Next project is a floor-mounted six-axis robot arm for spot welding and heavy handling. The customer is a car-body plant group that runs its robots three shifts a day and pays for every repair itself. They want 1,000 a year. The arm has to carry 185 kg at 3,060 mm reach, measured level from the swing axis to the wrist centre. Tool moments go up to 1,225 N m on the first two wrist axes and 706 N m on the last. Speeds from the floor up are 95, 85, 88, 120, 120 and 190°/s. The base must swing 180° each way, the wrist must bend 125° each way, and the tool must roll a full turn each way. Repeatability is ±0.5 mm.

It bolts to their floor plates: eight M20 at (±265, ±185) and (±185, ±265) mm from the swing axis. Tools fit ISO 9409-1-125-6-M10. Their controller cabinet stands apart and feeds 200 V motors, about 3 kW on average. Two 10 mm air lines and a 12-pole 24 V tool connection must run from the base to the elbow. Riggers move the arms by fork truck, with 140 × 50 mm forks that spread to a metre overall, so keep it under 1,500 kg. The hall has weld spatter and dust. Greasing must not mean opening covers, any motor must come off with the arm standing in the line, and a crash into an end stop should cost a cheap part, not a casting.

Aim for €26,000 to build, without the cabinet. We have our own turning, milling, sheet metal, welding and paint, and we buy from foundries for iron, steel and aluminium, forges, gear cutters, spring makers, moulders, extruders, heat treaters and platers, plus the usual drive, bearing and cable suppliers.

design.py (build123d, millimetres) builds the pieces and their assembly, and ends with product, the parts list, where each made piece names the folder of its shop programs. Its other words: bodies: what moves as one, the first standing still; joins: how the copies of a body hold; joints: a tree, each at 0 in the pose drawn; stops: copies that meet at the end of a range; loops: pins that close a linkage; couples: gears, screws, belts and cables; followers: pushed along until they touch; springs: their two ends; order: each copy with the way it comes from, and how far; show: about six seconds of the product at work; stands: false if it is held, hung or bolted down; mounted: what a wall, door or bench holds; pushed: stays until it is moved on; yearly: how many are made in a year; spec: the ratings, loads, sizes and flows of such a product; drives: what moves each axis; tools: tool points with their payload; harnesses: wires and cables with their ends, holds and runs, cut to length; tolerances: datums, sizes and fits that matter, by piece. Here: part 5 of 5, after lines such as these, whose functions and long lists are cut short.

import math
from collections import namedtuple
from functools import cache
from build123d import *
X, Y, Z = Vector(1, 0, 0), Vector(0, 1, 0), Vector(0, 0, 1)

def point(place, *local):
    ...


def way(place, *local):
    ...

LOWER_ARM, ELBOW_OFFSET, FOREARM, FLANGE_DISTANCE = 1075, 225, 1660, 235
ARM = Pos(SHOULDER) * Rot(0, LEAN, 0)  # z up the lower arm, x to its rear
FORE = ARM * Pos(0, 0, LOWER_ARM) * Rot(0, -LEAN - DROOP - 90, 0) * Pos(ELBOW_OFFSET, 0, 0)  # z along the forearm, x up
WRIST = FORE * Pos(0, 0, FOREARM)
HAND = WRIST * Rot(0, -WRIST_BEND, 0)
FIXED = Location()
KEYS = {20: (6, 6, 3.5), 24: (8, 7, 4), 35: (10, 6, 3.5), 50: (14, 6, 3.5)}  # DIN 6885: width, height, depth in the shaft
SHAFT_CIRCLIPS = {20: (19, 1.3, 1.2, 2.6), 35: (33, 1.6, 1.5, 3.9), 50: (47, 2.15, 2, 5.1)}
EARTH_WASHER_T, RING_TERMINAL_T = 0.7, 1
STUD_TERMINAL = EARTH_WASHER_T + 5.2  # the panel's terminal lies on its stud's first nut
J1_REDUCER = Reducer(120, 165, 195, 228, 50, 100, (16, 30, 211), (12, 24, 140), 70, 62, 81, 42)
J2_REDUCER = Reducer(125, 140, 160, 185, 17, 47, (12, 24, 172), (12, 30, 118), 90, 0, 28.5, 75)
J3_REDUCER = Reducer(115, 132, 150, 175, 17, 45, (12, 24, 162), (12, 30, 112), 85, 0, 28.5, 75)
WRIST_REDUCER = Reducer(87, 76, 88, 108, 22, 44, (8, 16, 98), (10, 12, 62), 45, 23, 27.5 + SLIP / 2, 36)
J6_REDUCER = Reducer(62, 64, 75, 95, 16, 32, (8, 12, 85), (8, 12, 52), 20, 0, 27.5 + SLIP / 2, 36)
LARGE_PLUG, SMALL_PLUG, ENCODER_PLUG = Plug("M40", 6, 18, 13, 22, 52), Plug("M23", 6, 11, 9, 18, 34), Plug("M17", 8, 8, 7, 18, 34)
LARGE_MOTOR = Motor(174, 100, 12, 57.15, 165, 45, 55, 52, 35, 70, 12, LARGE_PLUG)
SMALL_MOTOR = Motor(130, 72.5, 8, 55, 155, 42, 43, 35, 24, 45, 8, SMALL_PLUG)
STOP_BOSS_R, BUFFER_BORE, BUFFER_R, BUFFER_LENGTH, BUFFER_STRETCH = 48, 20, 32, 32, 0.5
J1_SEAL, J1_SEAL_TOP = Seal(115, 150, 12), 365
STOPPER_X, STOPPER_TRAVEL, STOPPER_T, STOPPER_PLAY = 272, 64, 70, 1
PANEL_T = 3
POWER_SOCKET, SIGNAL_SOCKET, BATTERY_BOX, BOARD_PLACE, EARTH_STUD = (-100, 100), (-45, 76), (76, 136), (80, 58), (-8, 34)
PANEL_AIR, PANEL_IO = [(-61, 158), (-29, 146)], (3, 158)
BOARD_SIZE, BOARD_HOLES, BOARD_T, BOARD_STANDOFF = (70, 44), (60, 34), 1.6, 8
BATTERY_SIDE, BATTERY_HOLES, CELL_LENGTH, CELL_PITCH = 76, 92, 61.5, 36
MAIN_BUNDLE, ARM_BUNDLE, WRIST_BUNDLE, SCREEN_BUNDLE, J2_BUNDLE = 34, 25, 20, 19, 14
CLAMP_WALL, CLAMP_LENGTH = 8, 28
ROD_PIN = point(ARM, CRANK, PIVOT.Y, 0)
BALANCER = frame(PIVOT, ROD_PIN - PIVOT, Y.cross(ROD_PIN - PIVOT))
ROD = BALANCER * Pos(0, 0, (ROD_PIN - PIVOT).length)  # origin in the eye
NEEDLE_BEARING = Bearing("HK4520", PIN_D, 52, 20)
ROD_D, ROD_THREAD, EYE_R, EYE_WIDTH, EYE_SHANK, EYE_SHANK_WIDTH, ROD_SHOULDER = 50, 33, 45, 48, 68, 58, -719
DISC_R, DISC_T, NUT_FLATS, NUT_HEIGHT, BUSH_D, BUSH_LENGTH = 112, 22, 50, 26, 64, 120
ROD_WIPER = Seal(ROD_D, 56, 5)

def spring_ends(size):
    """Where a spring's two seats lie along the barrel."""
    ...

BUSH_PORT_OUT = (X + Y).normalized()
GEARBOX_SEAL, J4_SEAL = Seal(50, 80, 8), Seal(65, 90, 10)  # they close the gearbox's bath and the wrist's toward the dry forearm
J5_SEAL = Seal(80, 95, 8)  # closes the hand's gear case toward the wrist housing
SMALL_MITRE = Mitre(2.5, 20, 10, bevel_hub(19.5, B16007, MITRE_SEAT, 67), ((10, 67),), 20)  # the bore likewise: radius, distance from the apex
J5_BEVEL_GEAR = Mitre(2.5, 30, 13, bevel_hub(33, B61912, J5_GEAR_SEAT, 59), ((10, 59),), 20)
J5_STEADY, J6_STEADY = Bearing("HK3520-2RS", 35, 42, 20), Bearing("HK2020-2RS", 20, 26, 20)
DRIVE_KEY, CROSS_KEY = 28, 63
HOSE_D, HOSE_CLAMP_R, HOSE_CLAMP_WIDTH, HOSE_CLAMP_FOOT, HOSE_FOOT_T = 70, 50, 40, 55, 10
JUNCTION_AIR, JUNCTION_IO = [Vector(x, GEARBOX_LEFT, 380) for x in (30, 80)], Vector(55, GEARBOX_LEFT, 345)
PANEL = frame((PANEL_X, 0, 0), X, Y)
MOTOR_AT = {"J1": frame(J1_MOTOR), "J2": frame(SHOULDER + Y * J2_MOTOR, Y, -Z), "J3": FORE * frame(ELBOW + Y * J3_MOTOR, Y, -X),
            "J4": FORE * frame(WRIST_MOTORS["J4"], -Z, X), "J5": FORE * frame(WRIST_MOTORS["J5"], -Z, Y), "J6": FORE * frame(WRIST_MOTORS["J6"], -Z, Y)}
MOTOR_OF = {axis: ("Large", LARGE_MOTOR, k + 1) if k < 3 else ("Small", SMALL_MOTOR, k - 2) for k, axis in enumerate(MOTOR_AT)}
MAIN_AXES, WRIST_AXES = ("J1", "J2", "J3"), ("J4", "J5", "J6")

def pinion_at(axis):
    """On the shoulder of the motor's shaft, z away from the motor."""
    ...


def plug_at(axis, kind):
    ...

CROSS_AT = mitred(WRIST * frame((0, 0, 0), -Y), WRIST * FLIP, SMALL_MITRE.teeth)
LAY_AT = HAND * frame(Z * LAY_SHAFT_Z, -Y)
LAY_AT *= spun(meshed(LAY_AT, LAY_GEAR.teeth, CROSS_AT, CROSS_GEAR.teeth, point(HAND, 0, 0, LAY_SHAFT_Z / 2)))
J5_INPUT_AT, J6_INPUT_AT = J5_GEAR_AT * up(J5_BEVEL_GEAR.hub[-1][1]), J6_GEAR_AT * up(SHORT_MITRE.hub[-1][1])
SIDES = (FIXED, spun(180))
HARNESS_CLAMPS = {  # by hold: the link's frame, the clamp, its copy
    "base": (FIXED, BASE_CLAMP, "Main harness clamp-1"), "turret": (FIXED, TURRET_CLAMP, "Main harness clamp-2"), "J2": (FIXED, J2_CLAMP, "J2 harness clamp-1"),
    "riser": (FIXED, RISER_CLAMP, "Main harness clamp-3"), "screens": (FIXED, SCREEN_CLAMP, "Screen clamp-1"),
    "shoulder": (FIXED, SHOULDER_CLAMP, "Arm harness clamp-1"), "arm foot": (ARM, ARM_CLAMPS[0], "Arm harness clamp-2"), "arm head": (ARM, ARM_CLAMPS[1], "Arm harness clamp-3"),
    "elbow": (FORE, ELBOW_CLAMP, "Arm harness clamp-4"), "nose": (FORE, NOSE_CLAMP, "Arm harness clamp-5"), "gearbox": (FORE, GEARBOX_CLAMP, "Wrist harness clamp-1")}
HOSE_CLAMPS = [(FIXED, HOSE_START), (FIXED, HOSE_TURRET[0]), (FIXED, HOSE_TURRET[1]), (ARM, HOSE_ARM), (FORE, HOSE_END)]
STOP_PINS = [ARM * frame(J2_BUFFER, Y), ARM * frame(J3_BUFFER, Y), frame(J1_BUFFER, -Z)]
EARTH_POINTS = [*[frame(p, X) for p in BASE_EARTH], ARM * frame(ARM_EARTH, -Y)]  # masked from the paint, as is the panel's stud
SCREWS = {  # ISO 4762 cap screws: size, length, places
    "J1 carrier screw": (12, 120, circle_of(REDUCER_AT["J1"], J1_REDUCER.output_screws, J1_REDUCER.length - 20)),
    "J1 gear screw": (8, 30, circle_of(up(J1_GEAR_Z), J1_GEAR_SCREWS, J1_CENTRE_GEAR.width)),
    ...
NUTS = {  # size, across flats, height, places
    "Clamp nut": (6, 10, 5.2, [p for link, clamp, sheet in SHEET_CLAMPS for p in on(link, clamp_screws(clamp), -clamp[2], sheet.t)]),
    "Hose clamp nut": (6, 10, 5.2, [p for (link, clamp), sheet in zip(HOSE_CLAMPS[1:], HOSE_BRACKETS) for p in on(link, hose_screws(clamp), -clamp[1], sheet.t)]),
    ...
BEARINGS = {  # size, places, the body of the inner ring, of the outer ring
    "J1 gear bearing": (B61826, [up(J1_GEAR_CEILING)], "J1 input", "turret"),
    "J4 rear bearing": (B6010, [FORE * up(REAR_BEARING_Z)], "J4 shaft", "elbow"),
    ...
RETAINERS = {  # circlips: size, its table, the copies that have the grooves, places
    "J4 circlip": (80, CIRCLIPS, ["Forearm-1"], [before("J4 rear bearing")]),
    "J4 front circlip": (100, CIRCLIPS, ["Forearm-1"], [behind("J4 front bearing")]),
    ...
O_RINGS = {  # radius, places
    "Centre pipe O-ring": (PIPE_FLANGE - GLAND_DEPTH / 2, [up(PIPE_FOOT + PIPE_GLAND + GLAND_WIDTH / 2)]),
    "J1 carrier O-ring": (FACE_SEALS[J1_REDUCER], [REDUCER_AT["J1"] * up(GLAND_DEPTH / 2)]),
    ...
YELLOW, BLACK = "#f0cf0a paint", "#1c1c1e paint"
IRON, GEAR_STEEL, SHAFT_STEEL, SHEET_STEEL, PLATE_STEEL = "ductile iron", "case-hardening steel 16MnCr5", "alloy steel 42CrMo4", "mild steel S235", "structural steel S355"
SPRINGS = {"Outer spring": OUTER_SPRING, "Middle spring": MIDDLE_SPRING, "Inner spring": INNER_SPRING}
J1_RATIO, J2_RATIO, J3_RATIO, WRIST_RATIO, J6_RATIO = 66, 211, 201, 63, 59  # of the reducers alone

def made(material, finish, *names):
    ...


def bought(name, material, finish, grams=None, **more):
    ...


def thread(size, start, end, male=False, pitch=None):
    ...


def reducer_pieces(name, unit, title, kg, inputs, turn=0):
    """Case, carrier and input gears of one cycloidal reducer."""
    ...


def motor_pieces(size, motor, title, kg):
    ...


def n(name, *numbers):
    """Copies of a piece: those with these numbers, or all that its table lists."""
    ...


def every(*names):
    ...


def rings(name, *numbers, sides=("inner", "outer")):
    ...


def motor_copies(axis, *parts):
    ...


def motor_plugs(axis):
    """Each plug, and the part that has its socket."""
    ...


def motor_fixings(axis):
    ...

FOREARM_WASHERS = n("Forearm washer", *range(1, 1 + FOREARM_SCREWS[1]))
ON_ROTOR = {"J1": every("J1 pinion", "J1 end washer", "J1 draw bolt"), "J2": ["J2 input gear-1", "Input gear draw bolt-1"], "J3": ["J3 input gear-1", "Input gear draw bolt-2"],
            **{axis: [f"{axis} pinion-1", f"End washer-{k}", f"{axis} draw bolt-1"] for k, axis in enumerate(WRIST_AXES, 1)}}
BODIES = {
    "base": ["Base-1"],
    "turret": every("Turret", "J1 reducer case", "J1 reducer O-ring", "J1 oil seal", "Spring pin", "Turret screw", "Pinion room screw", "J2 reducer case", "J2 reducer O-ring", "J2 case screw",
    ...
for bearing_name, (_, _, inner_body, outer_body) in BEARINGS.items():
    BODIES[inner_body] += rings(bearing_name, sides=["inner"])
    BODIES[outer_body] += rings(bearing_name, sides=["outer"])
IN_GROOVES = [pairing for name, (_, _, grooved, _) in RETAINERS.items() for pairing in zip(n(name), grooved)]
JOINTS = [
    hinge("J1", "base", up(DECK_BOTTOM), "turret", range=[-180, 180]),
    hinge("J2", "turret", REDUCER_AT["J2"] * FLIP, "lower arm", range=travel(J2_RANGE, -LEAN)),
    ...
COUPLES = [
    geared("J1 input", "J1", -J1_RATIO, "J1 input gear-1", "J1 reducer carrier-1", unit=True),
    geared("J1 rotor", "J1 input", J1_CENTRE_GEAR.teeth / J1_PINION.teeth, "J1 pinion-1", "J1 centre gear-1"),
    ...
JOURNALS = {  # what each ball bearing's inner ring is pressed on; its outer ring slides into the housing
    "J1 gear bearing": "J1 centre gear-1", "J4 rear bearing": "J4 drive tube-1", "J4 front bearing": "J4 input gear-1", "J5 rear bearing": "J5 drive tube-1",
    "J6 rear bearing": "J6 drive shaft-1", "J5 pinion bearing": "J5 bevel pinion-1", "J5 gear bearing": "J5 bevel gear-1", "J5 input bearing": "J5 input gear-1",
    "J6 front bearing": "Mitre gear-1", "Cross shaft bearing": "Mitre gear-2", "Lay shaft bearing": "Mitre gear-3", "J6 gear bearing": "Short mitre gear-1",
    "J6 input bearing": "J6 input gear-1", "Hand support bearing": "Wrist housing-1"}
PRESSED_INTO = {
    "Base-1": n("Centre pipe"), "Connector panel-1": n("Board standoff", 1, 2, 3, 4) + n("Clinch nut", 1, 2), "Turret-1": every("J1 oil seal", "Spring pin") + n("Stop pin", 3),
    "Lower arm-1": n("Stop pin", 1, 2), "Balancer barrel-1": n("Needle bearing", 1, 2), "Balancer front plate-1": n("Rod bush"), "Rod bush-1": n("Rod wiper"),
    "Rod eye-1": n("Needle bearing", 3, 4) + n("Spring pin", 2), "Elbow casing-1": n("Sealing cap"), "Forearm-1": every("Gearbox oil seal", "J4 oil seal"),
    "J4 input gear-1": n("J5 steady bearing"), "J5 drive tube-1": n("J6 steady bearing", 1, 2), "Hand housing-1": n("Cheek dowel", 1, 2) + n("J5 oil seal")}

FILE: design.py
JOINS = [
    *[[copy, journal, "press"] for name, journal in JOURNALS.items() for copy in rings(name, sides=["inner"])],
    *[[copy, seat, "press"] for seat, held in PRESSED_INTO.items() for copy in held],
    *[[copy, "J5 bevel pinion-1", "glue"] for copy in rings("J6 front bearing", sides=["outer"])],  # anaerobic retaining compound: these rings turn too
    *[[circlip, grooved, "snap"] for circlip, grooved in IN_GROOVES],  # set with pliers
    # The motors' plugs are pushed on and locked by their threaded coupling rings
    *[[plug, socket, "press"] for axis in MOTOR_AT for plug, socket in motor_plugs(axis).items()],
    *[[f"Fork pocket-{k}", f"Pocket plate-{k}", "weld"] for k in (1, 2)],  # MAG fillet welds
    *[[f"Crush tube-{k}", "J1 stopper-1", "weld"] for k in (1, 2)],
]


def put(what, source, distance, link=FIXED):
    return {"put": [what] if isinstance(what, str) else what, "from": way(link, source), "travel": distance}


def first(what):
    return {"put": [what] if isinstance(what, str) else what}


def group(name, *steps):
    return {"group": name, "steps": [first(steps[0]), *steps[1:]]}


def fasten(name, *numbers):
    """Screws or nuts of one direction go in along their own axis."""
    table = SCREWS.get(name) or NUTS[name]
    return put(n(name, *numbers), Z, table[1] + 3 if name in SCREWS else table[2] + 10, table[-1][numbers[0] - 1 if numbers else 0])


def fasten_beside(name, washers=()):
    """Screws round the forearm, and before them their washers, come from the side, then go in along their axis."""
    _, length, places = SCREWS[name]
    sides = [point(FORE.inverse(), place.position) for place in places]
    return [{"put": [copy], "path": [way(FORE, Z) * (length + 3), way(FORE, side.X, side.Y, 0) * 60]} for batch in (washers, n(name)) for copy, side in zip(batch, sides)]


def fit_motor(axis, distance):
    steps = [put(copy, Z, 150, pinion_at(axis)) for copy in motor_copies(axis, "O-ring") + ON_ROTOR[axis]]
    return [group(f"{axis} motor", motor_copies(axis, "stator", "rotor", "brake", "encoder", "cap"), *steps), put(f"@{axis} motor", Z, distance, MOTOR_AT[axis]),
            put(motor_fixings(axis), Z, 40, MOTOR_AT[axis])]


def fit_centre_gear(axis):
    return [put(f"{axis} key-1", X, 10, FORE), put(f"{axis} centre gear-1", -Z, 70, FORE)]


def fit_earth(*numbers):
    return [put(n("Earth washer", *numbers), Z, 10, EARTH_POINTS[numbers[0] - 1]), fasten("Earth screw", *numbers)]


# Anaerobic flange sealant goes under the turret, the wrist housing's flange and the gear cover; it and the grease are not drawn
ORDER = [
    # base and turret
    # The tray goes on first, while the bare base lies on its side
    first("Base-1"), put("Harness tray-1", -Z, 20), fasten("Tray screw"), group("centre pipe", "Centre pipe-1", put("Centre pipe O-ring-1", -Z, 15)), put("@centre pipe", Z, 30),
    group("stopper", "J1 stopper-1", put("Crush tube-1", Y, 10), put("Crush tube-2", -Y, 10)),
    put("@stopper", Z, 45), put("Stopper plate-1", Z, 60), fasten("Stopper screw"), fasten("J1 drain bolt"),
    group("J1 reducer", every("J1 reducer carrier", "J1 reducer case", "J1 input gear"), put("J1 carrier O-ring-1", -Z, 10), put("J1 reducer O-ring-1", Z, 30)),
    group("J1 gear", "J1 centre gear-1", put(rings("J1 gear bearing"), Z, 30)),
    put("@J1 reducer", Z, 220), fasten("J1 carrier screw"), put("@J1 gear", Z, 90), fasten("J1 gear screw"),
    *[group(f"stop {k}", f"Stop pin-{k}", put(f"Stop buffer-{k}", Z, 45, place)) for k, place in enumerate(STOP_PINS, 1)],  # pushed over the bead
    group("turret", "Turret-1", put("J1 oil seal-1", -Z, 110), put("@stop 3", -Z, 70)),
    # The turret is let down on two long studs in the reducer's flange; its pilot has entered 8 mm before the seal's lip meets the pipe
    put("@turret", Z, 120), put("Spring pin-1", Z, 100),
    # Six screws come in from the side, under the walls and the motor pad; the first four take an angle driver
    *[{"put": n("Turret screw", k), "path": [Z * lift, side * 110]} for numbers, lift, side in (((2, 9, 10, 11), 100, -Y), ((6, 7), 85, Y)) for k in numbers],
    fasten("Turret screw", 1, 3, 4, 5, 8, *range(12, 25)),
    put(n("Pinion room screw"), Z, 230), put(["Grease nipple-1", "Seal bolt-1"], Z, 20), put("Grease nipple-2", Y, 10),
    *fit_motor("J1", 180),
    # shoulder and lower arm
    group("J2 reducer", every("J2 reducer case", "J2 reducer carrier"), put("J2 reducer O-ring-1", Y, 80), put("Arm O-ring-1", -Y, 15)),
    put("@J2 reducer", -Y, 90), fasten("J2 case screw"),
    group("lower arm", "Lower arm-1", put("@stop 1", Y, 70), put("@stop 2", Y, 70), fasten("Seal bolt", 2, 3), put(n("Screw plug", 1, 2, 3, 4), -Y, 15)),
    put("@lower arm", -Y, 50), fasten("J2 output screw"), *fit_motor("J2", 180),
    # elbow casing, drive shafts and forearm
    group("J6 shaft", "J6 drive shaft-1", put("J6 shaft circlip-2", -Z, 60, FORE), *fit_centre_gear("J6")),
    group("J5 shaft", "J5 drive tube-1", put("J6 steady bearing-1", -Z, 350, FORE), put("J6 steady bearing-2", Z, 350, FORE), put("J5 shaft circlip-2", -Z, 70, FORE),
          put(rings("J5 rear bearing"), -Z, 70, FORE)),
    group("J4 shaft", "J4 drive tube-1", put("J4 shaft circlip-2", -Z, 190, FORE), put(rings("J4 rear bearing"), -Z, 200, FORE), put("J4 shaft circlip-1", -Z, 170, FORE),
          put("J4 key-2", X, 10, FORE)),
    group("J4 input", "J4 input gear-1", put(rings("J4 front bearing"), -Z, 40, FORE), put("J5 steady bearing-1", Z, 50, FORE)),
    group("forearm", "Forearm-1", put("@J4 shaft", -Z, 950, FORE), put("J4 circlip-1", -Z, 180, FORE), put("Gearbox oil seal-1", -Z, 160, FORE), put("J4 oil seal-1", Z, 100, FORE),
          put("@J4 input", Z, 100, FORE), put("J4 front circlip-1", Z, 70, FORE), *fit_centre_gear("J4"), put("Gear set screw-1", -X, 20, FORE),
          put("@J5 shaft", -Z, 1350, FORE), put("J5 circlip-1", -Z, 60, FORE), *fit_centre_gear("J5"), put("J5 shaft circlip-1", -Z, 15, FORE),
          put("Forearm O-ring-1", -Z, 210, FORE), put("Screw plug-5", Y, 15)),
    group("J3 reducer", every("J3 reducer case", "J3 reducer carrier"), put("J3 reducer O-ring-1", Y, 80), put("Arm O-ring-2", -Y, 15)),
    group("J4 reducer", every("Wrist reducer case", "Wrist reducer carrier"), put("Wrist reducer O-ring-1", -Z, 90, FORE), put("Wrist carrier O-ring-1", Z, 15, FORE)),
    # The J6 bearing's inner ring is backed up through the open rear while the shaft is pressed in up to its gear
    group("elbow", "Elbow casing-1", put(rings("J6 rear bearing"), -Z, 40, FORE), put("J6 circlip-1", -Z, 20, FORE), put("@J6 shaft", Z, 280, FORE),
          put("J6 shaft circlip-1", -Z, 20, FORE), put("Sealing cap-1", -Z, 20, FORE), put("@forearm", Z, 1480, FORE), *fasten_beside("Forearm screw", FOREARM_WASHERS),
          put("@J4 reducer", Z, 400, FORE), fasten("J4 case screw"), put("Wrist adapter-1", Z, 260, FORE), fasten("J4 output screw"), put(["J5 key-2", "J6 key-2"], X, 10, FORE),
          put("@J3 reducer", -Y, 90), fasten("J3 case screw")),
    put("@elbow", Y, 80), fasten("J3 output screw"), *fit_motor("J3", 180),
    # wrist unit
    group("J6 mitre", "Mitre gear-1", put("Mitre shim-1", -Z, 30, WRIST), put(rings("J6 front bearing", 1), -Z, 30, WRIST), put(rings("J6 front bearing", 2), -Z, 30, WRIST)),
    group("J5 pinion", "J5 bevel pinion-1", put("Bevel shim-1", -Z, 120, WRIST), put(rings("J5 pinion bearing", 1), -Z, 120, WRIST), put("Bearing spacer-1", -Z, 110, WRIST),
          put(rings("J5 pinion bearing", 2), -Z, 20, WRIST), put("@J6 mitre", Z, 50, WRIST)),
    *[group(name, f"Cross shaft-{k}", put(f"Cross shaft key-{k}", X, 10, place), put(f"Mitre gear-{k + 1}", Z, 90, place), put(f"Mitre shim-{k + 1}", Z, 60, place),
            put(rings(bearing, 1), Z, 60, place), put(rings(bearing, 2), Z, 60, place))
      for k, name, bearing, place in ((1, "cross shaft", "Cross shaft bearing", CROSS_AT), (2, "lay shaft", "Lay shaft bearing", LAY_AT))],
    *[group(f"{axis} input", f"{axis} input gear-1", put(rings(f"{axis} input bearing"), Z, 20, place)) for axis, place in (("J5", J5_INPUT_AT), ("J6", J6_INPUT_AT))],
    group("J5 reducer", ["Wrist reducer case-2", "Wrist reducer carrier-2"], put("Wrist reducer O-ring-2", -Y, 70), put("Wrist carrier O-ring-2", Y, 15)),
    group("J5 gear", "J5 bevel gear-1", put("Bevel shim-2", Y, 20), put(rings("J5 gear bearing"), Y, 20)),
    group("J6 gear", "Short mitre gear-1", put("Mitre shim-4", Z, 20, HAND), put(rings("J6 gear bearing"), Z, 20, HAND)),
    group("J6 reducer", every("J6 reducer case", "J6 reducer carrier"), put("J6 reducer O-ring-1", -Z, 50, HAND)),
    group("hand", "Hand housing-1", put("J5 oil seal-1", Y, 15), put("@lay shaft", -Y, 110), put("Mitre circlip-2", -Y, 50), put("@J6 gear", Z, 70, HAND), put("Mitre circlip-3", Z, 45, HAND),
          put("@J6 input", Z, 70, HAND), put("@J6 reducer", Z, 70, HAND), fasten("J6 case screw"), put("Tool flange-1", Z, 20, HAND), fasten("Tool flange screw")),
    group("round cover", "Round cover-1", put("Round cover O-ring-1", -Y, 10)),
    group("wrist", "Wrist housing-1", put("@cross shaft", -Y, 80), put("Mitre circlip-1", -Y, 40), put("@J5 pinion", -Z, 240, WRIST), put("Bearing spacer-2", -Z, 95, WRIST),
          put("@J5 gear", Y, 90), put("J5 gear circlip-1", Y, 60), put("@J5 input", Y, 80), put("@J5 reducer", Y, 80), fasten("J5 case screw"),
          put("@hand", -Y, 280), put(rings("Hand support bearing"), -Y, 60),
          put("Hand cheek-1", Y, 30), fasten("J5 output screw"), fasten("Cheek screw"), put(n("Cheek dowel", 1, 2), Y, 40), put("@round cover", Y, 20), fasten("Round cover screw"),
          put("Cross gear-1", -Y, 50), put("Lay gear-1", -Y, 50), put(n("End washer", 4, 5), -Y, 20), fasten("Cross shaft screw"),
          put("Gear cover-1", -Y, 20), fasten("Gear cover screw"), put("Grease nipple-5", -Y, 10), fasten("Wrist seal bolt")),
    # The wrist goes on before its motors: each shaft is turned through its motor's opening until its key enters
    put("@wrist", Z, 230, FORE), *fasten_beside("Wrist screw"), *[step for axis in WRIST_AXES for step in fit_motor(axis, 150)], put(["Grease nipple-3", "Grease nipple-4", "Seal bolt-4"], Y, 20),
    # The harness is laid now. Each two-part clamp is closed round it, the plugs follow, and the covers come last
    group("junction", "Junction bracket-1", put(["Angled air union-1", "Angled air union-2", "Angled signal socket-1"], Y, 25), fasten("Bulkhead nut", 4, 5, 6),
          put("Hose clamp-5", -Z, 10, FORE), fasten("Hose clamp screw", 7, 8), fasten("Hose clamp nut", 7, 8)),
    group("cheek bracket", "Cheek bracket-1", put("Hose clamp-2", -Y, 10), fasten("Cheek clamp screw"), fasten("Hose clamp nut", 1, 2)),
    put("@cheek bracket", -Y, 20), fasten("Turret bracket screw", 3, 4), put("Hose clamp-1", Z, 10), fasten("Hose clamp screw", 1, 2),
    put("Elbow bracket-1", -Y, 20), put("@junction", -Y, 40), fasten("Elbow bracket screw"),
    put("Main harness clamp-2", Z, 200), put(n("Main clamp screw", 3, 4), Z, 210),
    group("riser bracket", "Riser bracket-1", put(n("Riser nut", 1, 2), Y, 10)),
    put("@riser bracket", Z, 160), fasten("Turret bracket screw", 5, 6), put("Main harness clamp-3", -Y, 70), fasten("Main clamp screw", 5, 6),
    group("side cover", "Side cover-1", put("Hose clamp-3", -Y, 10), fasten("Hose clamp screw", 3, 4), fasten("Hose clamp nut", 3, 4),
          put("Arm harness clamp-1", Y, 10), fasten("Arm clamp screw", 1, 2), fasten("Clamp nut", 3, 4)),
    put("@side cover", -Y, 80), fasten("Turret bracket screw", 1, 2),
    put(["J2 harness clamp-1", "Wrist harness clamp-1"], Y, 100), fasten("J2 clamp screw"), fasten("Wrist clamp screw"),
    put(n("Arm harness clamp", 2, 3), -Y, 10), fasten("Arm clamp screw", 3, 4, 5, 6), *fit_earth(3),
    put("Arm harness clamp-4", X, 10, FORE), fasten("Arm clamp screw", 7, 8), fasten("Clamp nut", 5, 6), put("Arm harness clamp-5", -X, 200, FORE), fasten("Arm clamp screw", 9, 10),
    *[put(list(motor_plugs(axis)), X, 12, MOTOR_AT[axis]) for axis in MOTOR_AT], *fit_earth(1, 2),
    # The harness's tail is drawn 200 mm out of the base, wired and clamped to the panel; as that goes home, its slack is drawn into a loop right behind the hand hole
    group("panel", "Connector panel-1", put(n("Board standoff", 1, 2, 3, 4), X, 12), put(n("Clinch nut", 1, 2), -X, 10), put("Battery board-1", -X, 10), fasten("Board screw"),
          put(every("Power socket", "Signal socket", "Battery box", "Tool signal socket") + n("Air union", 1, 2), X, 70), fasten("Bulkhead nut", 1, 2, 3), fasten("Socket screw"), fasten("Battery box screw"),
          put(n("Cell", 1, 2, 3, 4), X, 70), put("Battery lid-1", X, 10), fasten("Battery lid screw"), fasten("Socket nut"), put("Panel bracket-1", -X, 80),
          put(n("Earth washer", 5, 6), X, 10), fasten("Panel bracket screw"), fasten("Earth stud"), put("Earth washer-4", -X, 25), fasten("Panel nut"), fasten("Earth nut"),
          put("Main harness clamp-1", -Y, 20), fasten("Main clamp screw", 1, 2), put("Screen clamp-1", -Y, 20), fasten("Screen clamp screw"), fasten("Clamp nut", 1, 2, 7, 8)),
    put("@panel", X, 200), fasten("Panel screw"), put("Base cover-1", Y, 10), fasten("Base cover screw"),
    group("arm hose bracket", "Arm hose bracket-1", put("Hose clamp-4", -Y, 10), fasten("Hose clamp screw", 5, 6), fasten("Hose clamp nut", 5, 6)),
    put(every("Arm cover", "Arm strap"), -Y, 70), fasten("Arm cover screw"), put("@arm hose bracket", -Y, 120), fasten("Arm bracket screw"),
    # The balancer is closed in a guarded press. It is pinned on with the lower arm upright and the rear cap off, while a jack eases the rod out by 3 mm
    group("rod", "Rod eye-1", put("Needle bearing-3", -Y, 30), put("Needle bearing-4", Y, 30), put("Balancer rod-1", -Z, 50, ROD), put("Spring pin-2", Y, 55)),
    group("spring pack", "Balancer front plate-1", put("Rod bush-1", Z, 130, ROD), put("Rod wiper-1", Z, 10, ROD), put("Balancer nipple-4", BUSH_PORT_OUT, 10, ROD), put("@rod", Z, 570, ROD),
          put(every(*SPRINGS), -Z, 640, ROD), put("Spring guide-1", -Z, 320, ROD), put("Spring disc-1", -Z, 80, ROD), fasten("Rod nut")),
    group("balancer", "Balancer barrel-1", put("Needle bearing-1", -Y, 30), put("Needle bearing-2", Y, 30), put("@spring pack", Z, 530, ROD), fasten("Front plate screw"),
          put("Balancer rear cap-1", -Z, 10, ROD), fasten("Rear cap screw"), fasten("Seal bolt", 5)),
    put("@balancer", -Z, 750, BALANCER), put(["Pivot pin-1", "Rod pin-1"], -Y, 115), put("Pivot pin-2", Y, 80), fasten("Pivot pin screw", 1, 2, 3, 4), fasten("Pivot pin screw", 5, 6, 7, 8),
    fasten("Rod pin screw"), put(n("Balancer nipple", 1, 3), -Y, 10), put("Balancer nipple-2", Y, 10),
    *[step for k, side in enumerate(SIDES, 1) for step in (group(f"pocket {k}", f"Fork pocket-{k}", put(f"Pocket plate-{k}", Y, 10, side)), put(f"@pocket {k}", -Y, 40, side),
                                                           fasten("Pocket screw", *range(4 * k - 3, 4 * k + 1)))],
]

# Electrics. The cabinet holds the controller, the six-axis amplifier, the brake supply and the two-channel stop unit; its cables plug into the base panel.
#   200 V 3-phase PWM, amplifier axes 1 to 6: fine-stranded single cores from the power socket to each power plug, where a six-hole insert seals them and a clamp grips their sleeve.
#     The large motors give 1.1 N m an amp: J2 and J3 draw 28 A at their 30 N m (80 A peak) on 10 mm2, J1 19 A on 6 mm2.
#     The small ones give 0.83: J5 draws 14 A (40 A peak) on 4 mm2, J4 and J6 11 A on 2.5 mm2. All six together lose 21 W a metre and warm the bundle by 25 K.
#   90 V DC, brake outputs 1 to 6, 0.6 A each: two 0.5 mm2 cores from the power socket to each power plug. The stop unit opens both rails, and the brakes' springs hold the arm.
#   Earth: a core to each motor; leads from the power socket's two earth terminals to the panel and to the base, and from the base to the lower arm, on serrated washers.
#   5 V DC, encoder inputs 1 to 6, 0.3 A each: one screened cable of three twisted pairs to each encoder plug; two pairs come from the signal socket.
#     The supply pair is 0.75 mm2, and loses 0.1 V (2%) on the 5.9 m to J4, warm.
#     The bared screens lie in a metal clamp on the panel's zinc-plated bracket, which serrated washers bond to the earthed panel.
#     Each drain wire joins a pole of the signal socket, for the cabinet cable's screen, to the encoder's frame pole.
#   6 V DC, four D cells, 0.1 mA each: the third pair, from the battery board (250 mA fuse).
#   24 V DC, tool inputs and outputs, 2 A: two screened cables, one with a 0.75 mm2 supply pair, between the tool signal sockets. Beside them in the blue conduit, each air line has two hoses.
POWER_CORES = (("U", "brown"), ("V", "black"), ("W", "grey"), ("PE", "green-yellow"))
MOTOR_FEEDS = {"J1": (6, 19), "J2": (10, 28), "J3": (10, 28), "J4": (2.5, 11), "J5": (4, 14), "J6": (2.5, 11)}  # mm2, amps
ENCODER_CORES = (("5V_", "red", 0.75, 0.3), ("0V_", "blue", 0.75, 0.3), ("RDP", "white", 0.14, 0.02), ("RDN", "green", 0.14, 0.02))
TOOL_CORES = list(enumerate(zip(["+24V", "0V", *[f"{kind}{k}" for kind in ("RI", "RO") for k in range(1, 6)]], "brown blue white green pink yellow black grey red violet orange turquoise".split()), 1))


def panel_end(copy, by, place, depth, **more):
    return {"on": copy, "by": by, "at": point(PANEL, *place, PANEL_T - depth), "out": -X, "row": Z, **more}


def junction_end(copy, by, place, **more):
    return {"on": copy, "by": by, "at": point(FORE, place - Y * 18), "out": -Y, **more}


def motor_end(axis, kind):
    place, size, (plug, socket) = plug_at(axis, kind), (MOTOR_OF[axis][1].plug, ENCODER_PLUG)[kind], list(motor_plugs(axis).items())[kind]
    return {"on": socket, "drawn": plug, "by": f"{size.size} {size.poles}", "at": point(place, size.length, 0, size.height), "out": way(place, X),
            "keyed": f"insert coded and labelled {axis}", "after": plug}


def earth_end(k, out):
    place = EARTH_POINTS[k - 1]
    return {"on": f"Earth screw-{k}", "by": "ring M6", "at": point(place, 0, 0, EARTH_WASHER_T), "out": out, "row": way(place, Z), "after": f"Earth screw-{k}"}


def earth_terminal(side):
    return {"on": "Power socket-1", "by": "ferrule", "at": point(PANEL, POWER_SOCKET[0] - 8 * side, POWER_SOCKET[1] + 48 * side, PANEL_T - 14), "out": -X}


def clamp_hold(link, clamp, copy):
    bore, foot, out, along = clamp
    return {"by": copy, "at": point(link, foot + out * (bore / 2 + CLAMP_WALL)), "along": way(link, along), "after": copy}


def run(start, length, end, link=FIXED, *points, cover=None):
    return {"via": [start, length, *[point(link, p) for p in points], end], **({"cover": cover} if cover else {})}


def sleeved(*via):
    return run(*via, cover="sleeve")


def motor_wires(axis):
    k, (size, amps) = int(axis[1]), MOTOR_FEEDS[axis]
    cores = [(net if net == "PE" else f"{net}{k}", 4 * k - 4 + pin, size, colour, 0 if net == "PE" else amps) for pin, (net, colour) in enumerate(POWER_CORES, 1)]
    cores += [(f"BKP{k}", 23 + 2 * k, 0.5, "red", 0.6), (f"BKM{k}", 24 + 2 * k, 0.5, "blue", 0.6)]
    return [[net, f"power.{pole}", f"{axis} power.{pin}", f"{mm2} mm2 flex PTFE 600 V {colour}", load] for pin, (net, pole, mm2, colour, load) in enumerate(cores, 1)]


def encoder_cores(k):
    """Net, where it starts, colour, mm2 and amps; the last is the screen's drain wire."""
    return [*[(f"{net}{k}", f"signal.{4 * k - 4 + pin}", *rest) for pin, (net, *rest) in enumerate(ENCODER_CORES, 1)],
            (f"BAT{k}", f"backup.{2 * k - 1}", "pink", 0.14, 0.001), ("GND", f"backup.{2 * k}", "black", 0.14, 0.001), ("SCREEN", f"signal.{24 + k}", "grey", 0.14, 0)]


CONDUIT = "blue conduit 52"
ARM_HARNESS = {
    "name": "Arm", "after": "Elbow bracket screw-1",
    "ends": {
        "power": panel_end("Connector panel-1", "heavy-duty 36", POWER_SOCKET, 14, drawn="Power socket-1", amps=40, fitted_in_place=True),  # poles 13 to 36, for wrist and brakes, are 16 A
        "signal": panel_end("Connector panel-1", "heavy-duty 42", SIGNAL_SOCKET, 14, drawn="Signal socket-1", amps=10, fitted_in_place=True),
        "backup": {"board": "Battery board-1", "ref": "J2"},
        "pairs": {"by": "strip", "at": (300, 11.5, 80), "along": X},
        "tool in": panel_end("Connector panel-1", "M17 12", PANEL_IO, 18, drawn="Tool signal socket-1"),
        "tool out": junction_end("Junction bracket-1", "M17 12", JUNCTION_IO, drawn="Angled signal socket-1"),
        **{f"air in {k}": panel_end(f"Air union-{k}", "fitting", place, 18) for k, place in enumerate(PANEL_AIR, 1)},
        **{f"air out {k}": junction_end(f"Angled air union-{k}", "fitting", place) for k, place in enumerate(JUNCTION_AIR, 1)},
        **{f"{axis} {name}": motor_end(axis, kind) for axis in MOTOR_AT for kind, name in enumerate(("power", "encoder"))},
        "base earth": earth_end(2, Y), "arm earth": earth_end(3, way(ARM, -Z)),
    },
    "holds": {
        **{name: clamp_hold(*clamp) for name, clamp in HARNESS_CLAMPS.items()},
        **{f"hose {k}": {"by": f"Hose clamp-{k}", "at": point(link, foot + out * HOSE_CLAMP_FOOT), "along": way(link, along), "after": "Arm bracket screw-1"}
           for k, (link, (foot, out, along)) in enumerate(HOSE_CLAMPS, 1)},
        "arch": {"at": (228, 56, 411), "along": Y},
    },
    "runs": [
        *[run(end, length, "base") for end, length in (("tool in", 175), ("air in 1", 190), ("air in 2", 170), ("screens", 76))],
        run("pairs", 26, "screens"),
        sleeved("power", 195, "base"),
        run("signal", 95, "pairs", cover="braid"),
        run("backup", 165, "pairs", FIXED, (325, 70, 42), (324, 30, 36), (326, 10, 60), cover="braid"),
        run("base earth", 280, "base", FIXED, (250, -25, 165), (278, 20, 165), (262, 55, 150), (242, 25, 138), (240, 10, 108)),  # both base earth leads let the panel come out 250 mm
        run("base", 1340, "riser", FIXED, (140, 25, 78), (90, 125, 50), (-10, 180, 35), (-110, 135, 35), (-115, 35, 38), (-45, -10, 75), (-5, -15, 170), (-5, 0, 280), (-18, 18, 372), (-48, 50, 500), (-58, 58, 610), (-35, 61, 670)),
        run("riser", 410, "turret", FIXED, (70, 60, 660), (88, 55, 580), (72, 45, 490), (66, 15, 432), (95, -12, 412), cover="ties"),
        sleeved("turret", 126, "arch", FIXED, (212, 5, 411)),
        sleeved("arch", 250, "J1 power", FIXED, (205, 130, 428), (140, 168, 465)),
        run("arch", 385, "J1 encoder", FIXED, (215, 150, 440), (140, 235, 520), (108, 232, 595)),
        sleeved("arch", 560, "J2", FIXED, (195, 160, 385), (100, 262, 350), (0, 282, 345), (-85, 258, 355)),
        sleeved("J2", 235, "J2 power", FIXED, (-160, 234, 535)),
        run("J2", 290, "J2 encoder", FIXED, (-150, 285, 535)),
        sleeved("turret", 685, "shoulder", FIXED, (232, -60, 400), (245, -130, 388), (205, -205, 388), (100, -222, 400), (10, -228, 425), (-50, -290, 475)),
        sleeved("shoulder", 710, "arm foot", FIXED, (-265, -338, 545), (-315, -336, 660), (-260, -332, 775), (-150, -329, 845)),
        sleeved("arm foot", 485, "arm head"),
        run("arm foot", 185, "arm earth"),
        sleeved("arm head", 700, "elbow", FIXED, (520, -335, 1225), (630, -345, 1285), (650, -345, 1380), (550, -336, 1435)),
        sleeved("elbow", 360, "nose", FORE, (10, -300, 255), (-60, -205, 283)),
        sleeved("nose", 455, "J3 power", FORE, (-235, 5, 282), (-320, 90, 180)),
        run("nose", 530, "J3 encoder", FORE, (-230, 20, 285), (-315, 170, 180)),
        sleeved("nose", 445, "gearbox", FORE, (-172, -30, 292), (-150, 70, 298), (-85, 140, 290), (-22, 161, 248)),
        sleeved("gearbox", 450, "J4 power", FORE, (30, 165, 90), (130, 145, 25), (152, 50, -8)),
        run("gearbox", 520, "J4 encoder", FORE, (25, 178, 70), (125, 160, -40), (150, 50, -95)),
        sleeved("gearbox", 195, "J5 power", FORE, (0, 157, 90)),
        run("gearbox", 285, "J5 encoder", FORE, (-2, 155, 10)),
        sleeved("gearbox", 185, "J6 power", FORE, (-18, 157, 90)),
        run("gearbox", 275, "J6 encoder", FORE, (-14, 155, 0)),
        run("arch", 200, "hose 1", FIXED, (205, 125, 398), (212, 173, 391)),
        run("hose 1", 1000, "hose 2", FIXED, (440, 150, 372), (530, -20, 360), (520, -220, 400), (400, -380, 462), cover=CONDUIT),
        run("hose 2", 233, "hose 3", cover=CONDUIT),
        run("hose 3", 1035, "hose 4", FIXED, *[(x, -440, z) for x, z in ((-225, 555), (-265, 688), (-239, 801), (-170, 901), (-63, 985), (58, 1040))], cover=CONDUIT),
        run("hose 4", 1130, "hose 5", FIXED, *[(x, -440, z) for x, z in ((318, 1042), (439, 1031), (528, 1071), (559, 1156), (536, 1237), (471, 1318), (360, 1372))], (225, -385, 1380), cover=CONDUIT),
        *[run("hose 5", 95, end) for end in ("tool out", "air out 1", "air out 2")],
    ],
    "wires": [
        *[wire for axis in MOTOR_AT for wire in motor_wires(axis)],
        *[[net, start, f"pairs.{7 * k - 7 + pin}", f"{mm2} mm2 flex {colour}", amps] for k in range(1, 7) for pin, (net, start, colour, mm2, amps) in enumerate(encoder_cores(k), 1)],
        ["PE", "base earth.1", "arm earth.1", "10 mm2 flex PTFE 600 V green-yellow"],
    ],
    "cables": [
        *[{"kind": "7x0.14 screened twisted-pair torsion robot cable", "d": 6.5, "from": "pairs", "to": f"J{k} encoder",
           "cores": [[net, str(7 * k - 7 + pin), str(pin), f"{colour} {mm2} mm2", amps] for pin, (net, _, colour, mm2, amps) in enumerate(encoder_cores(k), 1)]} for k in range(1, 7)],
        *[{"kind": "6x0.14 screened torsion robot cable", "d": d, "from": "tool in", "to": "tool out",
           "cores": [[net, str(pin), str(pin), *((f"{colour} 0.75 mm2", 2) if pin < 3 else (colour, 0.2))] for pin, (net, colour) in cores]} for d, cores in ((6.5, TOOL_CORES[:6]), (5.5, TOOL_CORES[6:]))],
        *[{"kind": "PU hose 6x4", "d": 6, "from": f"air in {k}", "to": f"air out {k}"} for k in (1, 1, 2, 2)],
    ],
}
BATTERY_LEAD = {
    "name": "Battery lead", "after": "Battery lid-1",
    "ends": {"cells": panel_end("Battery box-1", "lead", BATTERY_BOX, CELL_LENGTH), "board": {"board": "Battery board-1", "ref": "J1"}},
    "runs": [run("cells", 135, "board", FIXED, (282, 72, 115), (305, 66, 78))],
    "wires": [["CELLS", "cells.1", "board.1", "AWG24 red", 0.01], ["GND", "cells.2", "board.2", "AWG24 black", 0.01]],
}
PANEL_EARTH_LEAD = {
    "name": "Earth lead", "after": "Panel nut-3",
    "ends": {"contact": earth_terminal(-1), "stud": {"on": "Earth stud-1", "by": "ring M6", "at": point(PANEL, *EARTH_STUD, -STUD_TERMINAL), "out": -Y, "row": -X}},
    "runs": [run("contact", 115, "stud", FIXED, (318, -78, 42), (335, -52, 34))],
    "wires": [["PE", "contact.1", "stud.1", "10 mm2 flex PTFE 600 V green-yellow"]],
}
BASE_EARTH_LEAD = {
    "name": "Base earth lead", "after": "Earth washer-1",
    "ends": {"contact": earth_terminal(1), "base": earth_end(1, -Z)},
    "runs": [run("contact", 380, "base", FIXED, (300, -120, 150), (275, -124, 115), (305, -124, 70), (290, -122, 32), (235, -120, 32), (222, -116, 65), (240, -113, 105))],
    "wires": [["PE", "contact.1", "base.1", "10 mm2 flex PTFE 600 V green-yellow"]],
}
SEALED, UNLOCKED = ("Seal bolt", "Wrist seal bolt", "J1 drain bolt", "Pinion room screw"), ("Earth stud", "Earth screw", "Panel bracket screw", "Battery box screw", "Battery lid screw", "Board screw")

product = {
    "name": "Six-axis heavy payload robot arm",
    "yearly": 1000,
    "pieces": {
        **made(IRON, BLACK, "Base"),
        **made(IRON, YELLOW, "Turret", "Lower arm", "Elbow casing", "Wrist housing", "Hand housing", "Balancer barrel", "Balancer front plate"),
        **made("aluminium A356", YELLOW, "Forearm"),
        **made("aluminium 6061-T6", YELLOW, "Round cover"),
        **made(GEAR_STEEL, "steel", "J1 pinion", "J1 centre gear", "J4 pinion", "J5 pinion", "J6 pinion", "J4 centre gear", "J5 centre gear", "J6 centre gear",
               "Cross gear", "Lay gear", "J5 bevel pinion", "J5 bevel gear", "Mitre gear", "Short mitre gear"),
        **made(SHAFT_STEEL, "steel", "J4 drive tube", "J5 drive tube", "J6 drive shaft", "Cross shaft"),
        **made(SHAFT_STEEL, "chrome", "Balancer rod"),
        **made(GEAR_STEEL, "blackened steel", "Pivot pin", "Rod pin"),
        **made(SHAFT_STEEL, "blackened steel", "Tool flange"),
        **made(PLATE_STEEL, "blackened steel", "Stop pin"),
        **made("steel C45", "blackened steel", "Centre pipe", "Spring disc", "Bearing spacer"),
        **made("steel C45", YELLOW, "Wrist adapter"),
        **made("phosphor bronze", "bronze", "Rod bush"),
        **made("acetal (POM)", "black plastic", "Spring guide"),
        **made("spring steel", "blackened steel", *SPRINGS),
        **made(SHEET_STEEL, YELLOW, "Arm cover", "Balancer rear cap", "Gear cover"),
        **made(SHEET_STEEL, BLACK, "Connector panel", "Fork pocket", "Pocket plate", "Crush tube", "Base cover", "Harness tray"),
        **made(PLATE_STEEL, YELLOW, "Hand cheek", "Rod eye", "Side cover", "Cheek bracket", "Arm strap", "Elbow bracket", "Junction bracket", "Riser bracket"),
        **made(PLATE_STEEL, BLACK, "Arm hose bracket", "J1 stopper", "Stopper plate"),
        **made(PLATE_STEEL, "zinc steel", "Panel bracket"),
        **made("FR4", "green plastic", "Battery board"),
        **reducer_pieces("J1", J1_REDUCER, f"hollow cycloidal reducer size 320, {J1_RATIO}:1, with main bearings and seal", 91, ["J1"]),

        **reducer_pieces("J2", J2_REDUCER, f"cycloidal reducer size 500, {J2_RATIO}:1, with main bearings and seal", 64, ["J2"]),
        **reducer_pieces("J3", J3_REDUCER, f"cycloidal reducer size 450, {J3_RATIO}:1, with main bearings and seal", 56, ["J3"]),
        **reducer_pieces("Wrist", WRIST_REDUCER, f"hollow cycloidal reducer size 125, {WRIST_RATIO}:1, with main bearings and seal", 17, ["J4", "J5"]),
        **reducer_pieces("J6", J6_REDUCER, f"cycloidal reducer size 70, {J6_RATIO}:1, with main bearings and seal", 9, ["J6"], 15),
        **motor_pieces("Large", LARGE_MOTOR, "AC servo motor 200 V 30 N m 3000 rpm with absolute encoder and 90 V brake 50 N m", 25),
        **motor_pieces("Small", SMALL_MOTOR, "AC servo motor 200 V 12 N m 4000 rpm with absolute encoder and 90 V brake 12 N m", 15),
        **{name: {"bought": f"ISO4762 M{size}x{length}" + (" thread sealant" if name in SEALED else "" if name in UNLOCKED else " thread lock"), "finish": "blackened steel"}
           for name, (size, length, _) in SCREWS.items()},
        **{name: {"bought": f"ISO4032 M{nut[0]}"} for name, nut in NUTS.items() if nut[0] < 20},
        **{f"{name} {side} ring": bought(f"ball bearing {b.code} C3 {b.bore}x{b.outside}x{b.width}", "steel", "steel") for name, (b, *_) in BEARINGS.items() for side in ("inner", "outer")},
        **{name: bought(f"O-ring {2 * radius - 3:.0f} x 3 NBR", "rubber NBR", "black rubber") for name, (radius, _) in O_RINGS.items()},
        **{name: bought(f"parallel key DIN 6885 A {KEYS[d][0]}x{KEYS[d][1]}x{length}", "steel", "steel")
           for name, d, length in (("J4 key", 50, DRIVE_KEY), ("J5 key", 35, DRIVE_KEY), ("J6 key", 20, DRIVE_KEY), ("Cross shaft key", 20, CROSS_KEY))},
        "Rod nut": bought("prevailing-torque hexagon nut M33x2, class 10", "steel", "blackened steel", threads=[thread(ROD_THREAD, Z * 0, Z * NUT_HEIGHT)]),
        "Bulkhead nut": bought("lock nut M20x1.5", "brass", "nickel", threads=[thread(20, Z * 0, Z * 5, pitch=1.5)]),
        "Air union": bought("push-in bulkhead Y union, one 10 mm tube to two of 6 mm, M20x1.5", "brass", "nickel", 55, threads=[thread(20, Z * 0, Z * -18, True, 1.5)]),
        "Tool signal socket": bought("round panel socket, 12 poles, M20x1.5", "brass", "nickel", 45, threads=[thread(20, Z * 0, Z * -18, True, 1.5)]),
        "Angled air union": bought("angled push-in bulkhead Y union, one 10 mm tube to two of 6 mm, M20x1.5", "brass", "nickel", 80, threads=[thread(20, Z * 0, Z * -18, True, 1.5)]),
        "Angled signal socket": bought("angled round panel socket, 12 poles, M20x1.5", "brass", "nickel", 70, threads=[thread(20, Z * 0, Z * -18, True, 1.5)]),
        **{name: bought(f"circlip {'DIN 471' if sizes is SHAFT_CIRCLIPS else 'SB' if d > 80 else 'DIN 472'} {d}x{sizes[d][2]}", "spring steel", "blackened steel", flexible=True)
           for name, (d, sizes, *_) in RETAINERS.items()},
        **{f"{name} shim": bought(f"shim rings {2 * gear.hub[1][0]:.0f}x{2 * gear.hub[0][0]:.0f}, set of 0.05 to 0.5", "steel", "steel") for name, gear in (("Bevel", J5_BEVEL_GEAR), ("Mitre", SMALL_MITRE))},
        "Gear set screw": bought("dog point set screw ISO 4028 M6x12, thread lock", "steel", "blackened steel", threads=[thread(6, Z * 0, Z * -9, True)]),
        "Earth washer": bought("serrated lock washer DIN 6798 A 6.4", "spring steel", "zinc steel"),
        "Screw plug": {"bought": "ISO4026 M10x10 thread sealant"},
        "Clinch nut": {"bought": "CLINCH M4"},
        "Riser nut": {"bought": "CLINCH M6"},
        "Cheek dowel": {"bought": "ISO2338 8x24"},
        "Board standoff": {"bought": f"STANDOFF M3x{BOARD_STANDOFF}"},
        "Spring pin": bought("spring pin ISO 8752 10x50", "spring steel", "blackened steel"),
        "J1 end washer": bought("washer ISO 7094 M12", "steel", "zinc steel"),
        "End washer": bought("washer ISO 7094 M8", "steel", "zinc steel"),
        "Forearm washer": bought("washer ISO 7092 M12, hardened to 300 HV", "steel", "blackened steel"),
        **{f"{name} bearing": bought(f"drawn cup needle bearing {b.code} {b.bore}x{b.outside}x{b.width}, sealed", "steel", "steel", grams)
           for name, b, grams in (("Needle", NEEDLE_BEARING, 56), ("J5 steady", J5_STEADY, 44), ("J6 steady", J6_STEADY, 23))},
        **{f"{name} oil seal": bought(f"radial shaft seal {seal.shaft}x{seal.outside}x{seal.width} NBR", "rubber NBR", "black rubber", grams)
           for name, seal, grams in (("J1", J1_SEAL, 110), ("Gearbox", GEARBOX_SEAL, 40), ("J4", J4_SEAL, 48), ("J5", J5_SEAL, 28))},
        "Rod wiper": bought(f"rod wiper {ROD_WIPER.shaft}x{ROD_WIPER.outside}x{ROD_WIPER.width} NBR, metal-cased", "rubber NBR", "black rubber", 8),
        "Sealing cap": bought("end cap seal 47x7 NBR", "rubber NBR", "black rubber", 14),
        **{name: bought(f"grease nipple DIN 71412 A M{size}", "steel", "zinc steel", threads=[thread(size, Z * 0, Z * -5.5, True)]) for name, size in (("Grease nipple", 6), ("Balancer nipple", 10))},
        "Stop buffer": bought(f"polyurethane buffer sleeve {2 * (BUFFER_BORE - BUFFER_STRETCH):g}x{2 * BUFFER_R}x{BUFFER_LENGTH}, 90 Shore A", "TPU", "black rubber", 70),
        "Power socket": bought("heavy-duty bulkhead socket size 24B, modular insert, 12 poles 40 A, 24 poles 16 A and earth, 400 V", "aluminium", "grey paint", 380),
        "Signal socket": bought("heavy-duty bulkhead socket size 10B, 42-pole insert, 10 A", "aluminium", "grey paint", 190),
        **{f"{size} motor power plug": bought(f"angled motor plug {plug.size}, {plug.poles} poles, {amps} A, with six-hole seal and sleeve clamp", "zinc", "dark grey paint", grams)
           for size, plug, amps, grams in (("Large", LARGE_PLUG, 70, 320), ("Small", SMALL_PLUG, 28, 110))},
        "Encoder plug": bought(f"angled encoder plug {ENCODER_PLUG.size}, {ENCODER_PLUG.poles} poles, screened shell", "zinc", "black plastic", 45),
        "Screen clamp": bought(f"two-part EMC screen clamp with tinned copper mesh insert, {SCREEN_BUNDLE} mm", "aluminium", "aluminium"),
        "Battery box": bought("panel battery holder for 4 D cells in series, with contacts and leads", "ABS", "black plastic", 120),
        "Battery lid": bought("lid of the panel battery holder, with bridging contacts", "ABS", "black plastic", 35),
        "Cell": bought("alkaline D cell LR20 1.5 V", "steel", "copper", 140),
        "Hose clamp": bought("hinged system clamp for corrugated conduit 70", "PA6", "black plastic", 190),
        **{f"{name} harness clamp": bought(f"two-part cable clamp with rubber insert, {bore} mm", "PA6", "black plastic")
           for name, bore in (("Main", MAIN_BUNDLE), ("Arm", ARM_BUNDLE), ("Wrist", WRIST_BUNDLE), ("J2", J2_BUNDLE))},
    },
    "bodies": BODIES,
    "joins": JOINS,
    "joints": JOINTS,
    "loops": [{"between": ["balancer rod", "lower arm"], "at": ROD_PIN, "axis": Y}],
    "couples": COUPLES,
    "followers": [{"joint": "J1 stopper", "between": ["J1 stopper-1", "Stop buffer-3"], "pushed": True}],
    "stops": [{"joint": "J1 stopper", "at": side * STOPPER_TRAVEL, "between": [f"Crush tube-{k}", "Base-1"]} for k, side in ((1, 1), (2, -1))],
    "springs": [{"copy": f"{name}-1", "from": ["balancer", point(BALANCER, 0, 0, spring_ends(size)[1])], "to": ["balancer rod", point(BALANCER, 0, 0, spring_ends(size)[0])]}
                for name, size in SPRINGS.items()],
    # The ratings are the reducers'. With the payload on the flange and the forearm level, J2 holds up to 6,200 N m after the balancer and J3 5,850 N m: 127% and 133% of rated, half of peak.
    "drives": [{"joint": axis, "by": motor_copies(axis, "stator", "rotor"), "rated": rated, "peak": peak, "speed": speed, "brake": True, **more} for axis, rated, peak, speed, more in (
        ("J1", 3100, 7800, 95, {}), ("J2", 4900, 12250, 85, {}), ("J3", 4400, 11000, 88, {}),
        ("J4", 1225, 3060, 120, {}), ("J5", 1225, 3060, 120, {"with": "J4"}), ("J6", 706, 1750, 190, {"with": "J5"}))],  # the J6 motor turns with J4 too
    "tools": [{"on": "Tool flange-1", "at": point(HAND, 0, 0, FLANGE_DISTANCE), "payload_kg": 185}],
    "harnesses": [ARM_HARNESS, BATTERY_LEAD, PANEL_EARTH_LEAD, BASE_EARTH_LEAD],
    "order": ORDER,
    "show": [
        {"move": {"J2": 60, "J3": 66, "J4": 180, "J5": 90}, "seconds": 1.5},
        {"move": {"J1": 40, "J2": 95, "J3": 74, "J6": 90}, "seconds": 1},
        {"move": {"J2": 65, "J3": 62}, "seconds": 0.8},
        {"move": {"J1": -70, "J6": -90}, "seconds": 1.4},
        {"move": {"J2": 100, "J3": 79}, "seconds": 0.9},
        {"move": {"J1": -45, "J2": 60, "J3": 90, "J6": 0}, "seconds": 0.9},
        {"move": {"J1": 0, "J2": 0, "J3": 0, "J4": 0, "J5": 0}, "seconds": 1.5},
    ],
    "tolerances": {"together": [["Hand housing", "Hand cheek"]]},  # each is reamed alone, and the reamer is run through both once they are screwed together
    "stands": False,
    "mounted": ["Base-1"],
    "spec": {"grams": 1350000, "volts": 200, "watts": 3000, "mates": [["Tool flange-1", "PCD 125"]]},
}
